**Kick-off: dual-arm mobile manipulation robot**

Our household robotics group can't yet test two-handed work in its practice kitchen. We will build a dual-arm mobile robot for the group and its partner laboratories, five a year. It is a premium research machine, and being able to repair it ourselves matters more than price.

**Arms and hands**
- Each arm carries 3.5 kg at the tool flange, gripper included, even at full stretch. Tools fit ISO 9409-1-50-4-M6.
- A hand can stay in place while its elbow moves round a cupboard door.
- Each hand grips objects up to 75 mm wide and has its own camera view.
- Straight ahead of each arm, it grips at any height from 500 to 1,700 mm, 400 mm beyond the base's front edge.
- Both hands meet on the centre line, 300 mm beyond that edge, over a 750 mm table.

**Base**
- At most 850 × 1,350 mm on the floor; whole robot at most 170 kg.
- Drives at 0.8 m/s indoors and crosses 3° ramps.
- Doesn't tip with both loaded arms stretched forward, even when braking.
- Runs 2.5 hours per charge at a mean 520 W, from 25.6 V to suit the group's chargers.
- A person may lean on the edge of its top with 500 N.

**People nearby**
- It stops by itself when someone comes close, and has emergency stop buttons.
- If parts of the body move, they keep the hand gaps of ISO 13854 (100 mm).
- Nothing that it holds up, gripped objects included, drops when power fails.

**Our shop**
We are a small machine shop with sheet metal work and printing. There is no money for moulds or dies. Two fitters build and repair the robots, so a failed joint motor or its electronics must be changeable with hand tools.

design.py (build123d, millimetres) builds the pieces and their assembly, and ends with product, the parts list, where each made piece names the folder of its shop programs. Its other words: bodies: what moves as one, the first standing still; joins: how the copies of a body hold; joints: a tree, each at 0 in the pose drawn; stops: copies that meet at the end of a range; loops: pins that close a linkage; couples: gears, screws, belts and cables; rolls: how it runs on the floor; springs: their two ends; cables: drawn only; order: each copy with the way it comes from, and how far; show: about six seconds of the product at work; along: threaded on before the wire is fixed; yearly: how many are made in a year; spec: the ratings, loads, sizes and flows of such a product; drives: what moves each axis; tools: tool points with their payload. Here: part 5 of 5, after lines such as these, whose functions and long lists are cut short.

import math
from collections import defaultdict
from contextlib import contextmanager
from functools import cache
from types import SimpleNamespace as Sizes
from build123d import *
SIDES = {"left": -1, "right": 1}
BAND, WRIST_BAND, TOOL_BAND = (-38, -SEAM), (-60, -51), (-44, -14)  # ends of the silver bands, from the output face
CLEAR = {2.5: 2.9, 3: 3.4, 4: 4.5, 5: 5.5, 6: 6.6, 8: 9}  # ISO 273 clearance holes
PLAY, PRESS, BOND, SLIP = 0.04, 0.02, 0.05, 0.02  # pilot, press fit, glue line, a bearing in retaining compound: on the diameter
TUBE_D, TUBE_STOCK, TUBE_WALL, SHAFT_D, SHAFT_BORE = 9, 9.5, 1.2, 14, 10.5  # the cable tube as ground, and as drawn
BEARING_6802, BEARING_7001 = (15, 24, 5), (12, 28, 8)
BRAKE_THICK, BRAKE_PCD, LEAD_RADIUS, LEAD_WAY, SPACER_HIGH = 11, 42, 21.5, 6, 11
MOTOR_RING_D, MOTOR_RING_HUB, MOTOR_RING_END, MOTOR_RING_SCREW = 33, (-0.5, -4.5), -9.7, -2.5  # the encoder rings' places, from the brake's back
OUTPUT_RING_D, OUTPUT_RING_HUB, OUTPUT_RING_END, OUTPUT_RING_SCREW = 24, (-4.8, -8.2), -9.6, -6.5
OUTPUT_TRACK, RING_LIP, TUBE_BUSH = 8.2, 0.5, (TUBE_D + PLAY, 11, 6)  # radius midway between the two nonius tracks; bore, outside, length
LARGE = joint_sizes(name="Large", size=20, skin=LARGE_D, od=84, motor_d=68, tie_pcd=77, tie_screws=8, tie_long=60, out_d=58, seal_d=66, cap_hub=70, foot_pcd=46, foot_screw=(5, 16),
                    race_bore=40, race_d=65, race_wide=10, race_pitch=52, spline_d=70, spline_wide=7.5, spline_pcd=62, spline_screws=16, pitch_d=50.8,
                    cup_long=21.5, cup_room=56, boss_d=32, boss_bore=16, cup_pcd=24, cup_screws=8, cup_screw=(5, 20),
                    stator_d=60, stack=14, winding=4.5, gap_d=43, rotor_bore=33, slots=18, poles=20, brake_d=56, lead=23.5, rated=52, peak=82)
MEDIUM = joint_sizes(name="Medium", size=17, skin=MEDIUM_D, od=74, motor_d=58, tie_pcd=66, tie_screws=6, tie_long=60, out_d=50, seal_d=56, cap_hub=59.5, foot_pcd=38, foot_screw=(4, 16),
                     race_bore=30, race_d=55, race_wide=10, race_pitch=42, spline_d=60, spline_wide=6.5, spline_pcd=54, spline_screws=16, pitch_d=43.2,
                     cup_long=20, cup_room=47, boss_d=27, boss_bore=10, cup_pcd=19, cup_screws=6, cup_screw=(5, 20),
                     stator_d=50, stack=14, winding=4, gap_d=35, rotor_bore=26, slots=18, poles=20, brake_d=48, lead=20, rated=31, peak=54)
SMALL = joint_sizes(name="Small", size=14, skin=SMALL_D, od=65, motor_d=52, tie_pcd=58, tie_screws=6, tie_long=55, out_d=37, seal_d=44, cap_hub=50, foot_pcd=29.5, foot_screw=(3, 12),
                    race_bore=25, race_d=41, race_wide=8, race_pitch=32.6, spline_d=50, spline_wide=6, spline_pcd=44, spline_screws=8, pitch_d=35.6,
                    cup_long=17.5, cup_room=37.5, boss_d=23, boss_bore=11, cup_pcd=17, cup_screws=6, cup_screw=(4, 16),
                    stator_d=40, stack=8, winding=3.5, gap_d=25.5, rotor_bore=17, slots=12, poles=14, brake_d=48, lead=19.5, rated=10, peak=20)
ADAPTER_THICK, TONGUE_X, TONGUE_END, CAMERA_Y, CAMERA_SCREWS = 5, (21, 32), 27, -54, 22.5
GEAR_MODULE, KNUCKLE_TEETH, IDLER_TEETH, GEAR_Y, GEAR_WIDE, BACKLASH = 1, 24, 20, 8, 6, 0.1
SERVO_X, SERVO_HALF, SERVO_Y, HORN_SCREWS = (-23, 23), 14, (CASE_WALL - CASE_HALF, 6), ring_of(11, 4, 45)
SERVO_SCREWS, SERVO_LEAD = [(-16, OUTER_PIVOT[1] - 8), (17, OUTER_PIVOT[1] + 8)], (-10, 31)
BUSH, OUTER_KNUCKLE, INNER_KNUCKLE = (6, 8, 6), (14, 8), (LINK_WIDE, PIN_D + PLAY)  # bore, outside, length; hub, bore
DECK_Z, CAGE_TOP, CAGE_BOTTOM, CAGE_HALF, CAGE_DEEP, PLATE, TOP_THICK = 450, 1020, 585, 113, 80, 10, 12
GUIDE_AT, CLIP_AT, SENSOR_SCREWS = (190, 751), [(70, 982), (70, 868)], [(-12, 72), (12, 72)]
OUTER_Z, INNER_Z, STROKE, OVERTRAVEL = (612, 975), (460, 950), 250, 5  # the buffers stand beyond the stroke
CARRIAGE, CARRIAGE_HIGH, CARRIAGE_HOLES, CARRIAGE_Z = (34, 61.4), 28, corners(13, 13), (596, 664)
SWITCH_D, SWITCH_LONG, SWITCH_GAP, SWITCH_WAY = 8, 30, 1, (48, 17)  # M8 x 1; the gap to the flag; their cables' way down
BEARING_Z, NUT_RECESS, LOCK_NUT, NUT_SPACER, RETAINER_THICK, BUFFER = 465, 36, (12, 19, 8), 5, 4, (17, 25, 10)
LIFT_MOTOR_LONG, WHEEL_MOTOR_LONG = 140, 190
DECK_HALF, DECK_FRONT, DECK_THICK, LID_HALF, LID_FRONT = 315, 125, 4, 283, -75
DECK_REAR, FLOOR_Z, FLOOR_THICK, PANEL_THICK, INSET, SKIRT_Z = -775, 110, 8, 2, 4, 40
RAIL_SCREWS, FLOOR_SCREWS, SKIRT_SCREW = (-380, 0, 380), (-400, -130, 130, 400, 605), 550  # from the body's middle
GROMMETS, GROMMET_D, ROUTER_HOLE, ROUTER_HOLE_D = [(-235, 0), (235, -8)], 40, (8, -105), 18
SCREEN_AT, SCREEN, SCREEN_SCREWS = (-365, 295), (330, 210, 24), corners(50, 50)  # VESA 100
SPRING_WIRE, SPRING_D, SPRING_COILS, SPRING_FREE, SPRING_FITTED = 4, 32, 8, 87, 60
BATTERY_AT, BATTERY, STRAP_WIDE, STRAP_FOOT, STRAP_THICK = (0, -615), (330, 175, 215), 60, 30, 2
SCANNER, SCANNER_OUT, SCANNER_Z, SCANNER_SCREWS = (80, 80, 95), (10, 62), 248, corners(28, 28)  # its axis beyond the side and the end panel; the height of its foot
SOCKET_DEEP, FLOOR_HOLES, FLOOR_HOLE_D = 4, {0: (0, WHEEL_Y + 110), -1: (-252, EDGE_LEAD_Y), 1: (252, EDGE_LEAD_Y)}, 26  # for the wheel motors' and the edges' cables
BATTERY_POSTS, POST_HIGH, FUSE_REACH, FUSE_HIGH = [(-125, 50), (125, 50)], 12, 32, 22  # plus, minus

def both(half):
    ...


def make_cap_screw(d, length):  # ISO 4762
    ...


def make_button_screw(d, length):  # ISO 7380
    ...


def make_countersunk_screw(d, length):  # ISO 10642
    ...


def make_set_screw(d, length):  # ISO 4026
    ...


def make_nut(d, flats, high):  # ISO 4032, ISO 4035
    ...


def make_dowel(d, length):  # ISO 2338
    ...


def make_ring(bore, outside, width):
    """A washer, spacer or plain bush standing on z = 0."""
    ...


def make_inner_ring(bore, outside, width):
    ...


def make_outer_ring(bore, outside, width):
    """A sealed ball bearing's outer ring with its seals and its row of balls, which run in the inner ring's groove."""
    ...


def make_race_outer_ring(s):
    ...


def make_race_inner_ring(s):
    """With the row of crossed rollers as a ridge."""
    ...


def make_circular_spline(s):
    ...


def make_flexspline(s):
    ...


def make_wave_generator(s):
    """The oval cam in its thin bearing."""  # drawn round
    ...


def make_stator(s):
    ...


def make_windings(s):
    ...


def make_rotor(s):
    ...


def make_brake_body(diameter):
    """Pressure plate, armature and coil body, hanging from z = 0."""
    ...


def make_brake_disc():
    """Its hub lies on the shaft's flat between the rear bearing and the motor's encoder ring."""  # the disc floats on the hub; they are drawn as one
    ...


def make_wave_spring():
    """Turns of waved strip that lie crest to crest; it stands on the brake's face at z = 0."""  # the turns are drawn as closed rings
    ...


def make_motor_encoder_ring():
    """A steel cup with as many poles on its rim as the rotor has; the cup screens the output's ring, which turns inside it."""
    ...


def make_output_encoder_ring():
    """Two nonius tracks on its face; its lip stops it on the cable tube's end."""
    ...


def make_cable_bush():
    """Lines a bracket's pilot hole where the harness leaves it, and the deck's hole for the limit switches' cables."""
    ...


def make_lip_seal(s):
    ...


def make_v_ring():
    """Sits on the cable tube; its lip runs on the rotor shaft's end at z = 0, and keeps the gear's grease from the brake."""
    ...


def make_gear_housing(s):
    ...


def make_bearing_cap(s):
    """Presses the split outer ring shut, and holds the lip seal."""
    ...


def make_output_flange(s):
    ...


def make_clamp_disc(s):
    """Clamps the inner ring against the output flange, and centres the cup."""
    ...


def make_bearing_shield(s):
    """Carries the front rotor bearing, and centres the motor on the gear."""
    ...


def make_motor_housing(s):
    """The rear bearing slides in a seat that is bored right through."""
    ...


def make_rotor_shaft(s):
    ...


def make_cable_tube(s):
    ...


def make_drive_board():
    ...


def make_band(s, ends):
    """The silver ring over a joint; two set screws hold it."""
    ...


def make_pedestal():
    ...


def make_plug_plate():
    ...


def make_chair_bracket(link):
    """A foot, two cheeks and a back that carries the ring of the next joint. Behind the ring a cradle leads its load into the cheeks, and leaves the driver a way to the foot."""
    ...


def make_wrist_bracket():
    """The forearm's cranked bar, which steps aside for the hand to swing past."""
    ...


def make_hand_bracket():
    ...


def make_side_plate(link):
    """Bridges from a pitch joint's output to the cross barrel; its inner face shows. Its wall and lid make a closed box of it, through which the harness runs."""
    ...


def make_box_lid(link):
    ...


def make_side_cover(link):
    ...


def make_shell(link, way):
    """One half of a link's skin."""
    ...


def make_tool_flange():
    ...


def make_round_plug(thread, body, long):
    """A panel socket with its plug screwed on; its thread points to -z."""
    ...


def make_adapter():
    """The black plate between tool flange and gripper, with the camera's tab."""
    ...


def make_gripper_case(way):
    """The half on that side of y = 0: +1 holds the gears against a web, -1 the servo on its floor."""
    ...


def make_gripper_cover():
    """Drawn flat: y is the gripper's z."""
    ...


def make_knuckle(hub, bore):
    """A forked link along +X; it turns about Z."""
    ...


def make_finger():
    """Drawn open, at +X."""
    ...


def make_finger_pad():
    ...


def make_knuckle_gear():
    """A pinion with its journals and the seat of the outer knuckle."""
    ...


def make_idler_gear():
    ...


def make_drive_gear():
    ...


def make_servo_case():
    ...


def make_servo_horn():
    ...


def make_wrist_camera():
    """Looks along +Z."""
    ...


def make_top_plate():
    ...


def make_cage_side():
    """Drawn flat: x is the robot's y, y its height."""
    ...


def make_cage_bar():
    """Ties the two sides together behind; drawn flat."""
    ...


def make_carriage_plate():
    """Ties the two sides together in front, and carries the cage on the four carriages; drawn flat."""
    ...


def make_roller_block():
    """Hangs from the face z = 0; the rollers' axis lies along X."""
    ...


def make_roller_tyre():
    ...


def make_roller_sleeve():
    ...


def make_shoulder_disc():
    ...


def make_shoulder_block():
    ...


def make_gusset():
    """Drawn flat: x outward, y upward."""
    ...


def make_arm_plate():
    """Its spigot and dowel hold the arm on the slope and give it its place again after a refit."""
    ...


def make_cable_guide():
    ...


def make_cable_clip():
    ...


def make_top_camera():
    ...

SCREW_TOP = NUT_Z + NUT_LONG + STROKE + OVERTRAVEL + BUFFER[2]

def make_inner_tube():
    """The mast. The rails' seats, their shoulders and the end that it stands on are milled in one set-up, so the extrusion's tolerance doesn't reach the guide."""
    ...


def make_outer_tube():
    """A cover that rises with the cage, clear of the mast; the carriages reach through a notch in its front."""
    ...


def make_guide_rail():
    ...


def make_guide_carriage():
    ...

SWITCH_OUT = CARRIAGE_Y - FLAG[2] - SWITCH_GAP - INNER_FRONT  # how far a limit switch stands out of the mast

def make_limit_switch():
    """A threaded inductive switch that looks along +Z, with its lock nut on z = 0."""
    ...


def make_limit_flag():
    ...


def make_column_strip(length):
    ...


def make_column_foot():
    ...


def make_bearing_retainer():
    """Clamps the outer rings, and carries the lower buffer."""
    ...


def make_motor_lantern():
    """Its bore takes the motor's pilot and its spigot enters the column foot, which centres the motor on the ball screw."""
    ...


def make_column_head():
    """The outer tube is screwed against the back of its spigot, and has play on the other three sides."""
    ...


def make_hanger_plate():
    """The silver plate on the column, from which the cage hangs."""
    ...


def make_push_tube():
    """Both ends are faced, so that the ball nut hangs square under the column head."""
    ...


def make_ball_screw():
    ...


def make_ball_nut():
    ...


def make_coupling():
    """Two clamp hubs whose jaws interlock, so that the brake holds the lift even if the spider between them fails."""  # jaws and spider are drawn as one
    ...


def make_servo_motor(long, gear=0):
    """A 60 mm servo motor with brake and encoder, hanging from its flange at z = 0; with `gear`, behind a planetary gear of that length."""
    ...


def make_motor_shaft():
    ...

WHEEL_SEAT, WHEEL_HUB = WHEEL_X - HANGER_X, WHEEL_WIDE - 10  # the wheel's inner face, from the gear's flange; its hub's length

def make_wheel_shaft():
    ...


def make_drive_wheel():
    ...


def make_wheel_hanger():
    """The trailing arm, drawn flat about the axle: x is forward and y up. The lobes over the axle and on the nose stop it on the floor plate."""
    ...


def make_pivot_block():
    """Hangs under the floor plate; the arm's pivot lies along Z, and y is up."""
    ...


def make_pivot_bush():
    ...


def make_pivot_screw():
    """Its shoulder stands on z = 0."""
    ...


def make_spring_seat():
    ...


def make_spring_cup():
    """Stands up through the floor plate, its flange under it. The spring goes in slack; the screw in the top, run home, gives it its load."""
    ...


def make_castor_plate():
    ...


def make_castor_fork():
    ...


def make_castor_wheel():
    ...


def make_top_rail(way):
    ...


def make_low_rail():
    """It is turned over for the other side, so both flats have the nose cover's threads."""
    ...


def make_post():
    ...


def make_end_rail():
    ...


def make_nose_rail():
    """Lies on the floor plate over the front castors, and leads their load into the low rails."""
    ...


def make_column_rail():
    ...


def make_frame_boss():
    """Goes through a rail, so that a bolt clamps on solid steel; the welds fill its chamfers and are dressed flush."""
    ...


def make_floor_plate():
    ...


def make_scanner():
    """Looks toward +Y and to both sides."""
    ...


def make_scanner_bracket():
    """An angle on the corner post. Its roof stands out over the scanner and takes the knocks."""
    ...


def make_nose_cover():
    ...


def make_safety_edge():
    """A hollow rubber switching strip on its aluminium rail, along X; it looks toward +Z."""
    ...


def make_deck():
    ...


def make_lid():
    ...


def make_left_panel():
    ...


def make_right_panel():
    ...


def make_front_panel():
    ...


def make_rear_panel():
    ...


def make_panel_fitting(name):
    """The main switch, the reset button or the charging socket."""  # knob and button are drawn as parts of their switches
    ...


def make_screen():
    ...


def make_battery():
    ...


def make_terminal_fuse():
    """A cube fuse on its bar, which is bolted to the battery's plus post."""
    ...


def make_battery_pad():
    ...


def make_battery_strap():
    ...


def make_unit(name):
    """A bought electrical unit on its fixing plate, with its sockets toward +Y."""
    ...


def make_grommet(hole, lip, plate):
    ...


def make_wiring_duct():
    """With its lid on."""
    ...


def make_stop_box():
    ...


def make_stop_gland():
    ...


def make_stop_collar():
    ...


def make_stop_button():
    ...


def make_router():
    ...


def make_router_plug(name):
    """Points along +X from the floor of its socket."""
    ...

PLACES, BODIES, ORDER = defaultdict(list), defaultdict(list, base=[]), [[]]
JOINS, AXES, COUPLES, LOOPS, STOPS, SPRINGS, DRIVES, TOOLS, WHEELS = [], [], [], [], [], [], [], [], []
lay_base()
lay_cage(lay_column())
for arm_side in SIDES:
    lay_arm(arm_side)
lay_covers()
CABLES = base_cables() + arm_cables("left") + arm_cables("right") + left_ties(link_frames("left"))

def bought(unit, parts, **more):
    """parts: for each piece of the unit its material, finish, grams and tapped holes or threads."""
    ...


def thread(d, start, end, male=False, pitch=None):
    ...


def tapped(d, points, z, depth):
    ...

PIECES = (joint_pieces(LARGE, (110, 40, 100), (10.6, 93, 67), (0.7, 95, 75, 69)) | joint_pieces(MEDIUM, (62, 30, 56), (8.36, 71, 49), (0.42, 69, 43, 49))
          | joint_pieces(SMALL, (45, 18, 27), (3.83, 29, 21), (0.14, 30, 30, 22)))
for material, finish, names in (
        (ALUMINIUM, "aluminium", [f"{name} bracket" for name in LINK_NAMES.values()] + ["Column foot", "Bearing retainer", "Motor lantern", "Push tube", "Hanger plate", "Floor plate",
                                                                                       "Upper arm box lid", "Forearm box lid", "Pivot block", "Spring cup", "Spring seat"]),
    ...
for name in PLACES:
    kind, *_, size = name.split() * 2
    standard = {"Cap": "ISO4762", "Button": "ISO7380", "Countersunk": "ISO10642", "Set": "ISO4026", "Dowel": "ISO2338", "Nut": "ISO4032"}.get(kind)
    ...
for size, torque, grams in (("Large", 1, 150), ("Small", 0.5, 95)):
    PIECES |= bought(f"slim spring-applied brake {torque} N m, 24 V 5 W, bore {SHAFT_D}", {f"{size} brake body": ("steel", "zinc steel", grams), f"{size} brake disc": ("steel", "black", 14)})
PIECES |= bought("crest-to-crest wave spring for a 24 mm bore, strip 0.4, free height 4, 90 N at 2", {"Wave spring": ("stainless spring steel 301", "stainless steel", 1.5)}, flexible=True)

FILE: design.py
for unit, parts in {
    **{f"commutation magnet ring, {s.poles} poles on its rim, {MOTOR_RING_D} x {SHAFT_D}, set screw hub": {name: (
        "bonded neodymium on steel", "dark grey", 14, thread(2.5, (11, 0, MOTOR_RING_SCREW), (7, 0, MOTOR_RING_SCREW)))} for name, s in (("Motor encoder ring", LARGE), ("Small motor encoder ring", SMALL))},
    "nonius encoder ring, 16 and 15 pole pairs of 2 mm poles, 24 x 9, set screw hub": {
        "Output encoder ring": ("bonded ferrite on steel", "dark grey", 7, thread(2.5, (8, 0, OUTPUT_RING_SCREW), (4.7, 0, OUTPUT_RING_SCREW)))},
    "plain bush 9 x 11 x 6, dry running": {"Tube bush": ("PEEK with PTFE", "black plastic", 0.3)},
    "V-ring seal V-8A": {"V-ring": ("rubber FKM", "black rubber", 0.2)},
    "spacer sleeve 2.7 x 5 x 11": {"Board spacer": ("brass", "brass", 1.3)},
    "push-in cable bush for a 12 mm hole, nylon": {"Cable bush": ("PA6", "black plastic", 0.2)},
    "sintered bush 6 x 8 x 6": {"Knuckle bush": ("sintered bronze", "bronze", 1)},
    "shaft end washer 6.6 x 25 x 4": {"Stop washer": ("steel", "zinc steel", 14)},
    "shaft end washer 5.5 x 25 x 3": {"Wheel washer": ("steel", "zinc steel", 11)},
    "circular connector M8, 8 poles, socket and plug": {"Tool plug": ("brass", "black plastic", 12, thread(8, (0, 0, 0), (0, 0, -6), True, 1))},
    "circular connector M12, L-coded, 4 poles of 16 A, two to each side of the supply, socket and plug": {
        "Arm plug": ("brass", "nickel", 35, thread(12, (0, 0, 0), (0, 0, -6), True, 1))},
    "circular connector M12, A-coded, 4 poles, socket and plug": {"Arm signal plug": ("brass", "nickel", 35, thread(12, (0, 0, 0), (0, 0, -6), True, 1))},
    "RJ45 plug with boot": {"Network plug": ("PC", "#4a1820 plastic", 4)},
    "DC barrel plug 5.5 x 2.1": {"Supply plug": ("PVC", "black plastic", 5)},
    "bus servo 24 V, 4 N m, RS-485, with spring-applied brake": {"Servo body": ("aluminium", "black", 95, *[thread(2.5, (x, SERVO_Y[0], z), (x, SERVO_Y[0] + 7, z)) for x, z in SERVO_SCREWS]),
                                     "Servo horn": ("aluminium", "aluminium", 7, *tapped(2.5, HORN_SCREWS, GEAR_Y, -5.5))},
    "stereo depth camera 90 x 25 x 25, USB 3, 5 V 3 W": {"Wrist camera": ("aluminium", "aluminium", 72, *tapped(3, [(x, 0) for x in both(CAMERA_SCREWS)], 0, 6))},
    "colour camera, USB 3, 5 V 2 W": {"Top camera": ("aluminium", "black plastic", 90, *tapped(3, SENSOR_SCREWS, 0, 6))},
    "guide roller 36 x 14 on a ball bearing, polyurethane, eccentric sleeve": {"Roller sleeve": ("bearing steel", "steel", 14), "Roller tyre": ("polyurethane rubber", "dark grey rubber", 38)},
    "P-clip 6 mm, nylon": {"Cable clip": ("PA6", "black plastic", 2)},
    "self-adhesive cover strip 6 x 1, 363 long": {"Outer column strip": ("PVC", "black plastic", 3)},
    "self-adhesive cover strip 6 x 1, 440 long": {"Inner column strip": ("PVC", "black plastic", 3)},
    "ball screw and nut 16 x 5, thread 334 long, 13.5 kN": {"Ball screw": ("bearing steel", "bright steel", 560, thread(12, (0, 0, DECK_Z), (0, 0, BEARING_Z - 3), True, 1), *tapped(6, [(0, 0)], SCREW_TOP, -14)),
                                                           "Ball nut": ("bearing steel", "grey steel", 220)},
    "backlash-free jaw coupling 30 x 35, bores 10 and 14, clamp hubs, 7.5 N m, for 0.15 of offset": {"Coupling": ("aluminium", "aluminium", 45)},
    "angular contact ball bearing 7001, 12 x 28 x 8, 30 degrees, sealed, for pairing with light preload": {
        "Bearing 7001 inner ring": ("bearing steel", "ground steel", 7), "Bearing 7001 outer ring": ("bearing steel", "ground steel", 15)},
    "self-locking shaft nut M12 x 1, 19 across flats": {"Lock nut": ("steel", "blackened steel", 12, thread(12, (0, 0, 0), (0, 0, LOCK_NUT[2]), pitch=1))},
    "ground spacer 12 x 16 x 5": {"Nut spacer": ("steel", "ground steel", 3)},
    "buffer ring 17 x 25 x 10, polyurethane 90 Shore A": {"Lift buffer": ("polyurethane rubber", "yellow rubber", 3)},
    "linear guide rail 15, 490 long": {"Guide rail": ("bearing steel", "ground steel", 710)},
    "linear guide carriage 15 on recirculating balls, interchangeable, light preload, 11.4 kN": {
        "Guide carriage": ("bearing steel", "steel", 180, *[thread(4, (x, CARRIAGE_HIGH, z), (x, CARRIAGE_HIGH - 6, z)) for x, z in CARRIAGE_HOLES])},
    "inductive proximity switch M8 x 1, 30 long, flush, 2 mm range, normally closed, 24 V, with lock nut": {
        "Limit switch": ("stainless steel", "stainless steel", 10, thread(SWITCH_D, (0, 0, 0), (0, 0, SWITCH_OUT - SWITCH_LONG), True, 1))},
    "flanged plain bush 16 x 18 x 17": {"Pivot bush": ("PTFE-lined steel", "bronze", 8)},
    "shoulder screw 16 x 70, M12, ISO 7379": {"Pivot screw": ("alloy steel", "blackened steel", 162, thread(12, (0, 0, 0), (0, 0, -18), True, 1.75))},
    "servo motor 60 mm, 24 V 400 W, 1.27 N m, with brake and multi-turn absolute encoder": {"Lift motor": ("aluminium and steel", "black paint", 1500), "Lift motor shaft": ("steel", "steel", 100)},
    "servo motor 60 mm, 24 V 400 W, with brake, sin/cos safety encoder and planetary gearbox 20 to 1": {
        "Wheel motor": ("aluminium and steel", "black paint", 2400), "Wheel shaft": ("steel", "steel", 140, *tapped(5, [(0, 0)], WHEEL_SEAT + WHEEL_HUB - 1, -14))},
    "drive wheel 130 x 45, polyurethane on aluminium, bore 14 with keyway, 200 kg": {"Drive wheel": ("polyurethane on aluminium", "dark grey plastic", 700)},
    "plate castor with an 80 mm polyurethane wheel, 110 high, 100 kg": {"Castor plate": ("zinc steel", "zinc steel", 153), "Castor fork": ("zinc steel", "zinc steel", 215),
                                                                       "Castor wheel": ("polyurethane", "grey plastic", 100)},
    "LiFePO4 battery 25.6 V 60 Ah, 150 A and 300 A for 3 s, with protection and thermistor": {"Battery": ("lithium cells in ABS", "black plastic", 13500, *tapped(8, BATTERY_POSTS[:1], BATTERY[2], POST_HIGH))},
    "terminal fuse 150 A, 58 V, on its holder for an M8 post": {"Terminal fuse": ("PBT and tinned copper", "red plastic", 60)},
    "self-adhesive foam pad 150 x 50 x 6": {"Battery pad": ("foam EPDM", "black rubber", 7)},
    "arm control box, DC, 24 V 500 W, with separate logic supply, emergency and protective stop inputs and braking resistor": {"Arm controller": ("steel", "dark grey paint", 1600)},
    "fanless computer, 24 V 90 W": {"Computer": ("aluminium", "dark grey paint", 1900)},
    "two-axis servo drive 24 V, 2 x 30 A and 2 x 60 A for 2 s, with brake outputs, encoder outputs, safe stop 1 and safe torque off": {"Wheel drive": ("aluminium", "black paint", 550)},
    "servo drive 24 V, 30 A and 60 A for 2 s, with brake output, limit inputs, safe stop 1 and safe torque off": {"Lift drive": ("aluminium", "black paint", 400)},
    "brake chopper 24 V with resistor, 100 W and 1 kW for 2 s": {"Brake chopper": ("aluminium", "aluminium", 350)},
    "Ethernet switch, 6 ports, 24 V 5 W": {"Network switch": ("steel", "blue paint", 280)},
    "DC converter 24 V to 12 V, 10 A": {"Converter": ("aluminium", "aluminium", 380)},
    "DC contactor 200 A, coil 24 V, with mirror contact": {"Contactor": ("PBT-GF30", "black plastic", 350)},
    "fuse block 200 A, 14 fused ways on a standing and a switched bar, with return bar": {"Fuse block": ("PBT-GF30", "black plastic", 220)},
    "configurable safety relay, 8 two-channel inputs, 16 safe outputs, speed monitor for two encoders, 24 V": {"Safety relay": ("PA6", "yellow plastic", 520)},
    "safety laser scanner 270 degrees, with field selection inputs, two safe outputs and Ethernet, 24 V 6 W": {"Laser scanner": ("aluminium and PC", "yellow plastic", 800, *tapped(5, SCANNER_SCREWS, 0, 10))},
    "safety edge 30 x 28, 840 long, on its rail, with end resistor": {"Safety edge": ("rubber EPDM", "black rubber", 520, *tapped(4, [(x, 0) for x in RAIL_SCREWS], 0, 8))},
    "push button 22 mm, blue, 1 NO": {"Reset button": ("PA6", "blue plastic", 45)},
    "battery main switch 32 V 200 A": {"Main switch": ("PA6", "red plastic", 110)},
    "charging socket, 2 poles, 30 A": {"Charging socket": ("PA6", "black plastic", 60)},
    "touch screen 14 inch, 12 V 12 W, VESA 100": {"Screen": ("ABS and glass", "black plastic", 1300, *tapped(4, SCREEN_SCREWS, 0, 8))},
    "wireless router with four aerials, 12 V 12 W": {"Router": ("ABS", "white plastic", 380)},
    "slotted wiring duct 25 x 25 with lid, self-adhesive, 110 long": {"Wiring duct": ("PVC", "light grey plastic", 19)},
    "rubber grommet 34 x 40 x 4": {"Grommet": ("rubber EPDM", "black rubber", 6)},
    "rubber grommet 22 x 26 x 8": {"Floor grommet": ("rubber EPDM", "black rubber", 3)},
    "rubber grommet 15 x 18 x 2": {"Panel grommet": ("rubber EPDM", "black rubber", 1)},
    "rubber grommet 15 x 18 x 4": {"Lid grommet": ("rubber EPDM", "light grey rubber", 1)},
    "emergency stop station 48 x 70, 34 mm head, 2 NC": {"Stop box": ("PC", "grey plastic", 85), "Stop collar": ("PA6", "yellow plastic", 20), "Stop button": ("PA6", "#b8281e plastic", 14),
                                                        "Stop gland": ("PA6", "light grey plastic", 5)},
}.items():
    PIECES |= bought(unit, parts)


def copies(name, piece):
    return [place * piece for place in PLACES[name]]


if __name__ == "__main__":
    assembly = Compound(children=[
        *copies("Left top rail", make_top_rail(-1)),  # Left top rail
        *copies("End rail", make_end_rail()),  # End rail
        *copies("Nose rail", make_nose_rail()),  # Nose rail
        *copies("Column rail", make_column_rail()),  # Column rail
        *copies("Right top rail", make_top_rail(1)),  # Right top rail
        *copies("Frame boss", make_frame_boss()),  # Frame boss
        *copies("Post", make_post()),  # Post
        *copies("Low rail", make_low_rail()),  # Low rail
        *copies("Floor plate", make_floor_plate()),  # Floor plate
        *copies("Floor grommet", make_grommet(FLOOR_HOLE_D, 2, FLOOR_THICK)),  # Floor grommet
        *copies("Wheel hanger", make_wheel_hanger()),  # Wheel hanger

        *copies("Wheel motor", make_servo_motor(WHEEL_MOTOR_LONG, gear=60)),  # Wheel motor
        *copies("Wheel shaft", make_wheel_shaft()),  # Wheel shaft
        *copies("Drive wheel", make_drive_wheel()),  # Drive wheel
        *copies("Wheel washer", make_ring(CLEAR[5], 25, 3)),  # Wheel washer
        *copies("Pivot block", make_pivot_block()),  # Pivot block
        *copies("Pivot bush", make_pivot_bush()),  # Pivot bush
        *copies("Pivot screw", make_pivot_screw()),  # Pivot screw
        *copies("Spring cup", make_spring_cup()),  # Spring cup
        *copies("Spring seat", make_spring_seat()),  # Spring seat
        *copies("Wheel spring", make_ring(SPRING_D - 2 * SPRING_WIRE, SPRING_D, SPRING_FITTED)),  # Wheel spring
        *copies("Castor plate", make_castor_plate()),  # Castor plate
        *copies("Castor fork", make_castor_fork()),  # Castor fork
        *copies("Castor wheel", make_castor_wheel()),  # Castor wheel
        *copies("Battery", make_battery()),  # Battery
        *copies("Terminal fuse", make_terminal_fuse()),  # Terminal fuse
        *copies("Battery strap", make_battery_strap()),  # Battery strap
        *copies("Battery pad", make_battery_pad()),  # Battery pad
        *copies("Arm controller", make_unit("Arm controller")),  # Arm controller
        *copies("Computer", make_unit("Computer")),  # Computer
        *copies("Wheel drive", make_unit("Wheel drive")),  # Wheel drive
        *copies("Lift drive", make_unit("Lift drive")),  # Lift drive
        *copies("Network switch", make_unit("Network switch")),  # Network switch
        *copies("Converter", make_unit("Converter")),  # Converter
        *copies("Brake chopper", make_unit("Brake chopper")),  # Brake chopper
        *copies("Contactor", make_unit("Contactor")),  # Contactor
        *copies("Fuse block", make_unit("Fuse block")),  # Fuse block
        *copies("Safety relay", make_unit("Safety relay")),  # Safety relay
        *copies("Deck", make_deck()),  # Deck
        *copies("Grommet", make_grommet(GROMMET_D, 3, DECK_THICK)),  # Grommet
        *copies("Wiring duct", make_wiring_duct()),  # Wiring duct
        *copies("Ball screw", make_ball_screw()),  # Ball screw
        *copies("Ball nut", make_ball_nut()),  # Ball nut
        *copies("Stop washer", make_ring(CLEAR[6], 25, 4)),  # Stop washer
        *copies("Push tube", make_push_tube()),  # Push tube
        *copies("Inner column tube", make_inner_tube()),  # Inner column tube
        *copies("Inner column strip", make_column_strip(440)),  # Inner column strip
        *copies("Guide rail", make_guide_rail()),  # Guide rail
        *copies("Guide carriage", make_guide_carriage()),  # Guide carriage
        *copies("Limit switch", make_limit_switch()),  # Limit switch
        *copies("Column foot", make_column_foot()),  # Column foot
        *copies("Bearing 7001 inner ring", make_inner_ring(*BEARING_7001)),  # Bearing 7001 inner ring
        *copies("Bearing 7001 outer ring", make_outer_ring(*BEARING_7001)),  # Bearing 7001 outer ring
        *copies("Lift buffer", make_ring(*BUFFER)),  # Lift buffer
        *copies("Nut spacer", make_ring(12 + SLIP, 16, NUT_SPACER)),  # Nut spacer
        *copies("Bearing retainer", make_bearing_retainer()),  # Bearing retainer
        *copies("Lock nut", make_nut(*LOCK_NUT)),  # Lock nut
        *copies("Outer column tube", make_outer_tube()),  # Outer column tube
        *copies("Outer column strip", make_column_strip(OUTER_Z[1] - OUTER_Z[0])),  # Outer column strip
        *copies("Column head", make_column_head()),  # Column head
        *copies("Hanger plate", make_hanger_plate()),  # Hanger plate
        *copies("Coupling", make_coupling()),  # Coupling
        *copies("Motor lantern", make_motor_lantern()),  # Motor lantern
        *copies("Lift motor", make_servo_motor(LIFT_MOTOR_LONG)),  # Lift motor
        *copies("Lift motor shaft", make_motor_shaft()),  # Lift motor shaft
        *copies("Top plate", make_top_plate()),  # Top plate
        *copies("Top camera", make_top_camera()),  # Top camera
        *copies("Cage side", make_cage_side()),  # Cage side
        *copies("Roller block", make_roller_block()),  # Roller block
        *copies("Roller tyre", make_roller_tyre()),  # Roller tyre
        *copies("Roller sleeve", make_roller_sleeve()),  # Roller sleeve
        *copies("Cage bar", make_cage_bar()),  # Cage bar
        *copies("Carriage plate", make_carriage_plate()),  # Carriage plate
        *copies("Limit flag", make_limit_flag()),  # Limit flag
        *copies("Shoulder disc", make_shoulder_disc()),  # Shoulder disc
        *copies("Shoulder block", make_shoulder_block()),  # Shoulder block
        *copies("Arm plate", make_arm_plate()),  # Arm plate
        *copies("Gusset", make_gusset()),  # Gusset
        *copies("Cable guide", make_cable_guide()),  # Cable guide
        *copies("Cable clip", make_cable_clip()),  # Cable clip
        *copies("Pedestal", make_pedestal()),  # Pedestal
        *copies("Plug plate", make_plug_plate()),  # Plug plate
        *copies("Large rotor shaft", make_rotor_shaft(LARGE)),  # Large rotor shaft
        *copies("Large rotor", make_rotor(LARGE)),  # Large rotor
        *copies("Bearing 6802 inner ring", make_inner_ring(*BEARING_6802)),  # Bearing 6802 inner ring
        *copies("Bearing 6802 outer ring", make_outer_ring(*BEARING_6802)),  # Bearing 6802 outer ring
        *copies("Large bearing shield", make_bearing_shield(LARGE)),  # Large bearing shield
        *copies("Large wave generator", make_wave_generator(LARGE)),  # Large wave generator
        *copies("Large motor housing", make_motor_housing(LARGE)),  # Large motor housing
        *copies("Large stator", make_stator(LARGE)),  # Large stator
        *copies("Large windings", make_windings(LARGE)),  # Large windings
        *copies("Large bearing cap", make_bearing_cap(LARGE)),  # Large bearing cap
        *copies("Large lip seal", make_lip_seal(LARGE)),  # Large lip seal
        *copies("Large gear housing", make_gear_housing(LARGE)),  # Large gear housing
        *copies("Large crossed roller outer ring", make_race_outer_ring(LARGE)),  # Large crossed roller outer ring
        *copies("Large crossed roller inner ring", make_race_inner_ring(LARGE)),  # Large crossed roller inner ring
        *copies("Large output flange", make_output_flange(LARGE)),  # Large output flange
        *copies("Large clamp disc", make_clamp_disc(LARGE)),  # Large clamp disc
        *copies("Large flexspline", make_flexspline(LARGE)),  # Large flexspline
        *copies("Large cable tube", make_cable_tube(LARGE)),  # Large cable tube
        *copies("V-ring", make_v_ring()),  # V-ring
        *copies("Wave spring", make_wave_spring()),  # Wave spring
        *copies("Large circular spline", make_circular_spline(LARGE)),  # Large circular spline
        *copies("Large brake body", make_brake_body(LARGE.brake_d)),  # Large brake body
        *copies("Large brake disc", make_brake_disc()),  # Large brake disc
        *copies("Motor encoder ring", make_motor_encoder_ring()),  # Motor encoder ring
        *copies("Small motor encoder ring", make_motor_encoder_ring()),  # Small motor encoder ring
        *copies("Tube bush", make_ring(*TUBE_BUSH)),  # Tube bush
        *copies("Output encoder ring", make_output_encoder_ring()),  # Output encoder ring
        *copies("Board spacer", make_ring(2.7, 5, SPACER_HIGH)),  # Board spacer
        *copies("Drive board", make_drive_board()),  # Drive board
        *copies("Large band", make_band(LARGE, BAND)),  # Large band
        *copies("Shoulder bracket", make_chair_bracket(1)),  # Shoulder bracket
        *copies("Cable bush", make_cable_bush()),  # Cable bush
        *copies("Shoulder shell A", make_shell(1, -1)),  # Shoulder shell A
        *copies("Shoulder shell B", make_shell(1, 1)),  # Shoulder shell B
        *copies("Upper arm side plate", make_side_plate(2)),  # Upper arm side plate
        *copies("Upper arm box lid", make_box_lid(2)),  # Upper arm box lid
        *copies("Upper arm bracket", make_chair_bracket(2)),  # Upper arm bracket
        *copies("Upper arm cover", make_side_cover(2)),  # Upper arm cover
        *copies("Medium rotor shaft", make_rotor_shaft(MEDIUM)),  # Medium rotor shaft
        *copies("Medium rotor", make_rotor(MEDIUM)),  # Medium rotor
        *copies("Medium bearing shield", make_bearing_shield(MEDIUM)),  # Medium bearing shield
        *copies("Medium wave generator", make_wave_generator(MEDIUM)),  # Medium wave generator
        *copies("Medium motor housing", make_motor_housing(MEDIUM)),  # Medium motor housing
        *copies("Medium stator", make_stator(MEDIUM)),  # Medium stator
        *copies("Medium windings", make_windings(MEDIUM)),  # Medium windings
        *copies("Medium bearing cap", make_bearing_cap(MEDIUM)),  # Medium bearing cap
        *copies("Medium lip seal", make_lip_seal(MEDIUM)),  # Medium lip seal
        *copies("Medium gear housing", make_gear_housing(MEDIUM)),  # Medium gear housing
        *copies("Medium crossed roller outer ring", make_race_outer_ring(MEDIUM)),  # Medium crossed roller outer ring
        *copies("Medium crossed roller inner ring", make_race_inner_ring(MEDIUM)),  # Medium crossed roller inner ring
        *copies("Medium output flange", make_output_flange(MEDIUM)),  # Medium output flange
        *copies("Medium clamp disc", make_clamp_disc(MEDIUM)),  # Medium clamp disc
        *copies("Medium flexspline", make_flexspline(MEDIUM)),  # Medium flexspline
        *copies("Medium cable tube", make_cable_tube(MEDIUM)),  # Medium cable tube
        *copies("Medium circular spline", make_circular_spline(MEDIUM)),  # Medium circular spline
        *copies("Small brake body", make_brake_body(SMALL.brake_d)),  # Small brake body
        *copies("Small brake disc", make_brake_disc()),  # Small brake disc
        *copies("Upper arm shell A", make_shell(2, -1)),  # Upper arm shell A
        *copies("Upper arm shell B", make_shell(2, 1)),  # Upper arm shell B
        *copies("Medium band", make_band(MEDIUM, BAND)),  # Medium band
        *copies("Elbow bracket", make_chair_bracket(3)),  # Elbow bracket
        *copies("Elbow shell A", make_shell(3, -1)),  # Elbow shell A
        *copies("Elbow shell B", make_shell(3, 1)),  # Elbow shell B
        *copies("Forearm side plate", make_side_plate(4)),  # Forearm side plate
        *copies("Forearm box lid", make_box_lid(4)),  # Forearm box lid
        *copies("Forearm bracket", make_chair_bracket(4)),  # Forearm bracket
        *copies("Forearm cover", make_side_cover(4)),  # Forearm cover
        *copies("Forearm shell A", make_shell(4, -1)),  # Forearm shell A
        *copies("Forearm shell B", make_shell(4, 1)),  # Forearm shell B
        *copies("Wrist bracket", make_wrist_bracket()),  # Wrist bracket
        *copies("Small rotor shaft", make_rotor_shaft(SMALL)),  # Small rotor shaft
        *copies("Small rotor", make_rotor(SMALL)),  # Small rotor
        *copies("Small bearing shield", make_bearing_shield(SMALL)),  # Small bearing shield
        *copies("Small wave generator", make_wave_generator(SMALL)),  # Small wave generator
        *copies("Small motor housing", make_motor_housing(SMALL)),  # Small motor housing
        *copies("Small stator", make_stator(SMALL)),  # Small stator
        *copies("Small windings", make_windings(SMALL)),  # Small windings
        *copies("Small bearing cap", make_bearing_cap(SMALL)),  # Small bearing cap
        *copies("Small lip seal", make_lip_seal(SMALL)),  # Small lip seal
        *copies("Small gear housing", make_gear_housing(SMALL)),  # Small gear housing
        *copies("Small crossed roller outer ring", make_race_outer_ring(SMALL)),  # Small crossed roller outer ring
        *copies("Small crossed roller inner ring", make_race_inner_ring(SMALL)),  # Small crossed roller inner ring
        *copies("Small output flange", make_output_flange(SMALL)),  # Small output flange
        *copies("Small clamp disc", make_clamp_disc(SMALL)),  # Small clamp disc
        *copies("Small flexspline", make_flexspline(SMALL)),  # Small flexspline
        *copies("Small cable tube", make_cable_tube(SMALL)),  # Small cable tube
        *copies("Small circular spline", make_circular_spline(SMALL)),  # Small circular spline
        *copies("Wrist shell A", make_shell(5, -1)),  # Wrist shell A
        *copies("Wrist shell B", make_shell(5, 1)),  # Wrist shell B
        *copies("Wrist band", make_band(SMALL, WRIST_BAND)),  # Wrist band
        *copies("Hand bracket", make_hand_bracket()),  # Hand bracket
        *copies("Hand shell A", make_shell(6, -1)),  # Hand shell A
        *copies("Hand shell B", make_shell(6, 1)),  # Hand shell B
        *copies("Tool band", make_band(SMALL, TOOL_BAND)),  # Tool band
        *copies("Tool flange", make_tool_flange()),  # Tool flange
        *copies("Tool plug", make_round_plug(8, 10, 26)),  # Tool plug
        *copies("Gripper adapter", make_adapter()),  # Gripper adapter
        *copies("Finger", make_finger()),  # Finger
        *copies("Finger pad", make_finger_pad()),  # Finger pad
        *copies("Inner knuckle", make_knuckle(*INNER_KNUCKLE)),  # Inner knuckle
        *copies("Outer knuckle", make_knuckle(*OUTER_KNUCKLE)),  # Outer knuckle
        *copies("Knuckle gear", make_knuckle_gear()),  # Knuckle gear
        *copies("Gripper servo case", make_gripper_case(-1)),  # Gripper servo case
        *copies("Knuckle bush", make_ring(*BUSH)),  # Knuckle bush
        *copies("Servo body", make_servo_case()),  # Servo body
        *copies("Servo horn", make_servo_horn()),  # Servo horn
        *copies("Drive gear", make_drive_gear()),  # Drive gear
        *copies("Gripper gear case", make_gripper_case(1)),  # Gripper gear case
        *copies("Idler gear", make_idler_gear()),  # Idler gear
        *copies("Gripper cover", make_gripper_cover()),  # Gripper cover
        *copies("Wrist camera", make_wrist_camera()),  # Wrist camera
        *copies("Arm plug", make_round_plug(12, 16, 40)),  # Arm plug
        *copies("Arm signal plug", make_round_plug(12, 16, 40)),  # Arm signal plug
        *copies("Left panel", make_left_panel()),  # Left panel
        *copies("Right panel", make_right_panel()),  # Right panel
        *copies("Screen", make_screen()),  # Screen
        *copies("Front panel", make_front_panel()),  # Front panel
        *copies("Laser scanner", make_scanner()),  # Laser scanner
        *copies("Scanner bracket", make_scanner_bracket()),  # Scanner bracket
        *copies("Panel grommet", make_grommet(ROUTER_HOLE_D, 1.5, PANEL_THICK)),  # Panel grommet
        *copies("Nose cover", make_nose_cover()),  # Nose cover
        *copies("Safety edge", make_safety_edge()),  # Safety edge
        *copies("Rear panel", make_rear_panel()),  # Rear panel
        *copies("Main switch", make_panel_fitting("Main switch")),  # Main switch
        *copies("Charging socket", make_panel_fitting("Charging socket")),  # Charging socket
        *copies("Reset button", make_panel_fitting("Reset button")),  # Reset button
        *copies("Stop box", make_stop_box()),  # Stop box
        *copies("Stop collar", make_stop_collar()),  # Stop collar
        *copies("Stop button", make_stop_button()),  # Stop button
        *copies("Stop gland", make_stop_gland()),  # Stop gland
        *copies("Lid", make_lid()),  # Lid
        *copies("Lid grommet", make_grommet(ROUTER_HOLE_D, 1.5, DECK_THICK)),  # Lid grommet
        *copies("Router", make_router()),  # Router
        *copies("Network plug", make_router_plug("Network plug")),  # Network plug
        *copies("Supply plug", make_router_plug("Supply plug")),  # Supply plug
        *copies("Button screw M2.5x6", make_button_screw(2.5, 6)),  # Button screw M2.5x6
        *copies("Button screw M3x8", make_button_screw(3, 8)),  # Button screw M3x8
        *copies("Button screw M3x10", make_button_screw(3, 10)),  # Button screw M3x10
        *copies("Button screw M4x8", make_button_screw(4, 8)),  # Button screw M4x8
        *copies("Cap screw M2.5x8", make_cap_screw(2.5, 8)),  # Cap screw M2.5x8
        *copies("Cap screw M2.5x10", make_cap_screw(2.5, 10)),  # Cap screw M2.5x10
        *copies("Cap screw M2.5x30", make_cap_screw(2.5, 30)),  # Cap screw M2.5x30
        *copies("Cap screw M3x8", make_cap_screw(3, 8)),  # Cap screw M3x8
        *copies("Cap screw M3x10", make_cap_screw(3, 10)),  # Cap screw M3x10
        *copies("Cap screw M3x12", make_cap_screw(3, 12)),  # Cap screw M3x12
        *copies("Cap screw M3x16", make_cap_screw(3, 16)),  # Cap screw M3x16
        *copies("Cap screw M3x40", make_cap_screw(3, 40)),  # Cap screw M3x40
        *copies("Cap screw M3x55", make_cap_screw(3, 55)),  # Cap screw M3x55
        *copies("Cap screw M3x60", make_cap_screw(3, 60)),  # Cap screw M3x60
        *copies("Cap screw M4x8", make_cap_screw(4, 8)),  # Cap screw M4x8
        *copies("Cap screw M4x10", make_cap_screw(4, 10)),  # Cap screw M4x10
        *copies("Cap screw M4x16", make_cap_screw(4, 16)),  # Cap screw M4x16
        *copies("Cap screw M4x20", make_cap_screw(4, 20)),  # Cap screw M4x20
        *copies("Cap screw M5x12", make_cap_screw(5, 12)),  # Cap screw M5x12
        *copies("Cap screw M5x16", make_cap_screw(5, 16)),  # Cap screw M5x16
        *copies("Cap screw M5x20", make_cap_screw(5, 20)),  # Cap screw M5x20
        *copies("Cap screw M5x25", make_cap_screw(5, 25)),  # Cap screw M5x25
        *copies("Cap screw M5x70", make_cap_screw(5, 70)),  # Cap screw M5x70
        *copies("Cap screw M6x10", make_cap_screw(6, 10)),  # Cap screw M6x10
        *copies("Cap screw M6x12", make_cap_screw(6, 12)),  # Cap screw M6x12
        *copies("Cap screw M6x16", make_cap_screw(6, 16)),  # Cap screw M6x16
        *copies("Cap screw M6x20", make_cap_screw(6, 20)),  # Cap screw M6x20
        *copies("Cap screw M6x25", make_cap_screw(6, 25)),  # Cap screw M6x25
        *copies("Cap screw M6x30", make_cap_screw(6, 30)),  # Cap screw M6x30
        *copies("Cap screw M6x35", make_cap_screw(6, 35)),  # Cap screw M6x35
        *copies("Cap screw M8x12", make_cap_screw(8, 12)),  # Cap screw M8x12
        *copies("Cap screw M8x30", make_cap_screw(8, 30)),  # Cap screw M8x30
        *copies("Countersunk screw M3x8", make_countersunk_screw(3, 8)),  # Countersunk screw M3x8
        *copies("Countersunk screw M3x10", make_countersunk_screw(3, 10)),  # Countersunk screw M3x10
        *copies("Countersunk screw M4x10", make_countersunk_screw(4, 10)),  # Countersunk screw M4x10
        *copies("Countersunk screw M6x20", make_countersunk_screw(6, 20)),  # Countersunk screw M6x20
        *copies("Dowel 2.5x12", make_dowel(2.5, 12)),  # Dowel 2.5x12
        *copies("Dowel 3x8", make_dowel(3, 8)),  # Dowel 3x8
        *copies("Dowel 4x12", make_dowel(4, 12)),  # Dowel 4x12
        *copies("Dowel 4x16", make_dowel(4, 16)),  # Dowel 4x16
        *copies("Dowel 4x28", make_dowel(4, 28)),  # Dowel 4x28
        *copies("Dowel 6x12", make_dowel(6, 12)),  # Dowel 6x12
        *copies("Nut M3", make_nut(3, 5.5, 2.4)),  # Nut M3
        *copies("Set screw M2.5x3", make_set_screw(2.5, 3)),  # Set screw M2.5x3
        *copies("Set screw M2.5x4", make_set_screw(2.5, 4)),  # Set screw M2.5x4
        *copies("Set screw M3x4", make_set_screw(3, 4)),  # Set screw M3x4
    ])

def arms(left, right):
    return {f"{side} J{k}": angle for side, angles in zip(SIDES, (left, right)) for k, angle in enumerate(angles, 1)}


product = {
    "name": "Dual-arm mobile manipulator",
    "yearly": 5,
    "pieces": PIECES,
    "bodies": dict(BODIES),
    "joins": JOINS,
    "joints": AXES,
    "stops": STOPS,
    "springs": SPRINGS,
    "loops": LOOPS,
    "couples": COUPLES,
    "drives": DRIVES,
    "tools": TOOLS,
    "rolls": {"along": [0, 1, 0], "wheels": WHEELS},
    # The supply rails and what each cable feeds are listed above CABLES.
    "cables": CABLES,
    "order": ORDER[0],
    "show": [
        {"move": {"roll": 300}, "seconds": 1.5},
        {"move": {"lift": 140, **arms((17, 22, 32, 1, 53, -25, -17), (-1, 11, -19, -14, -9, -38, 33))}, "seconds": 1.5},
        {"move": {"left grip": 60, "right grip": 60}, "seconds": 0.6},
        {"move": {"lift": 230, **arms((-5, -31, 50, -12, 20, -14, 70), (0, -59, -9, -39, -16, 7, -42))}, "seconds": 1.5},
        {"move": {"left grip": 0, "right grip": 0}, "seconds": 0.5},
        {"move": {"lift": 0, **arms([0] * 7, [0] * 7)}, "seconds": 2.4},
        {"move": {"roll": 0}, "seconds": 1}],
    "spec": {"grams": 130000, "volts": 25.6, "watts": 520, "run_hours": 2.5},
}
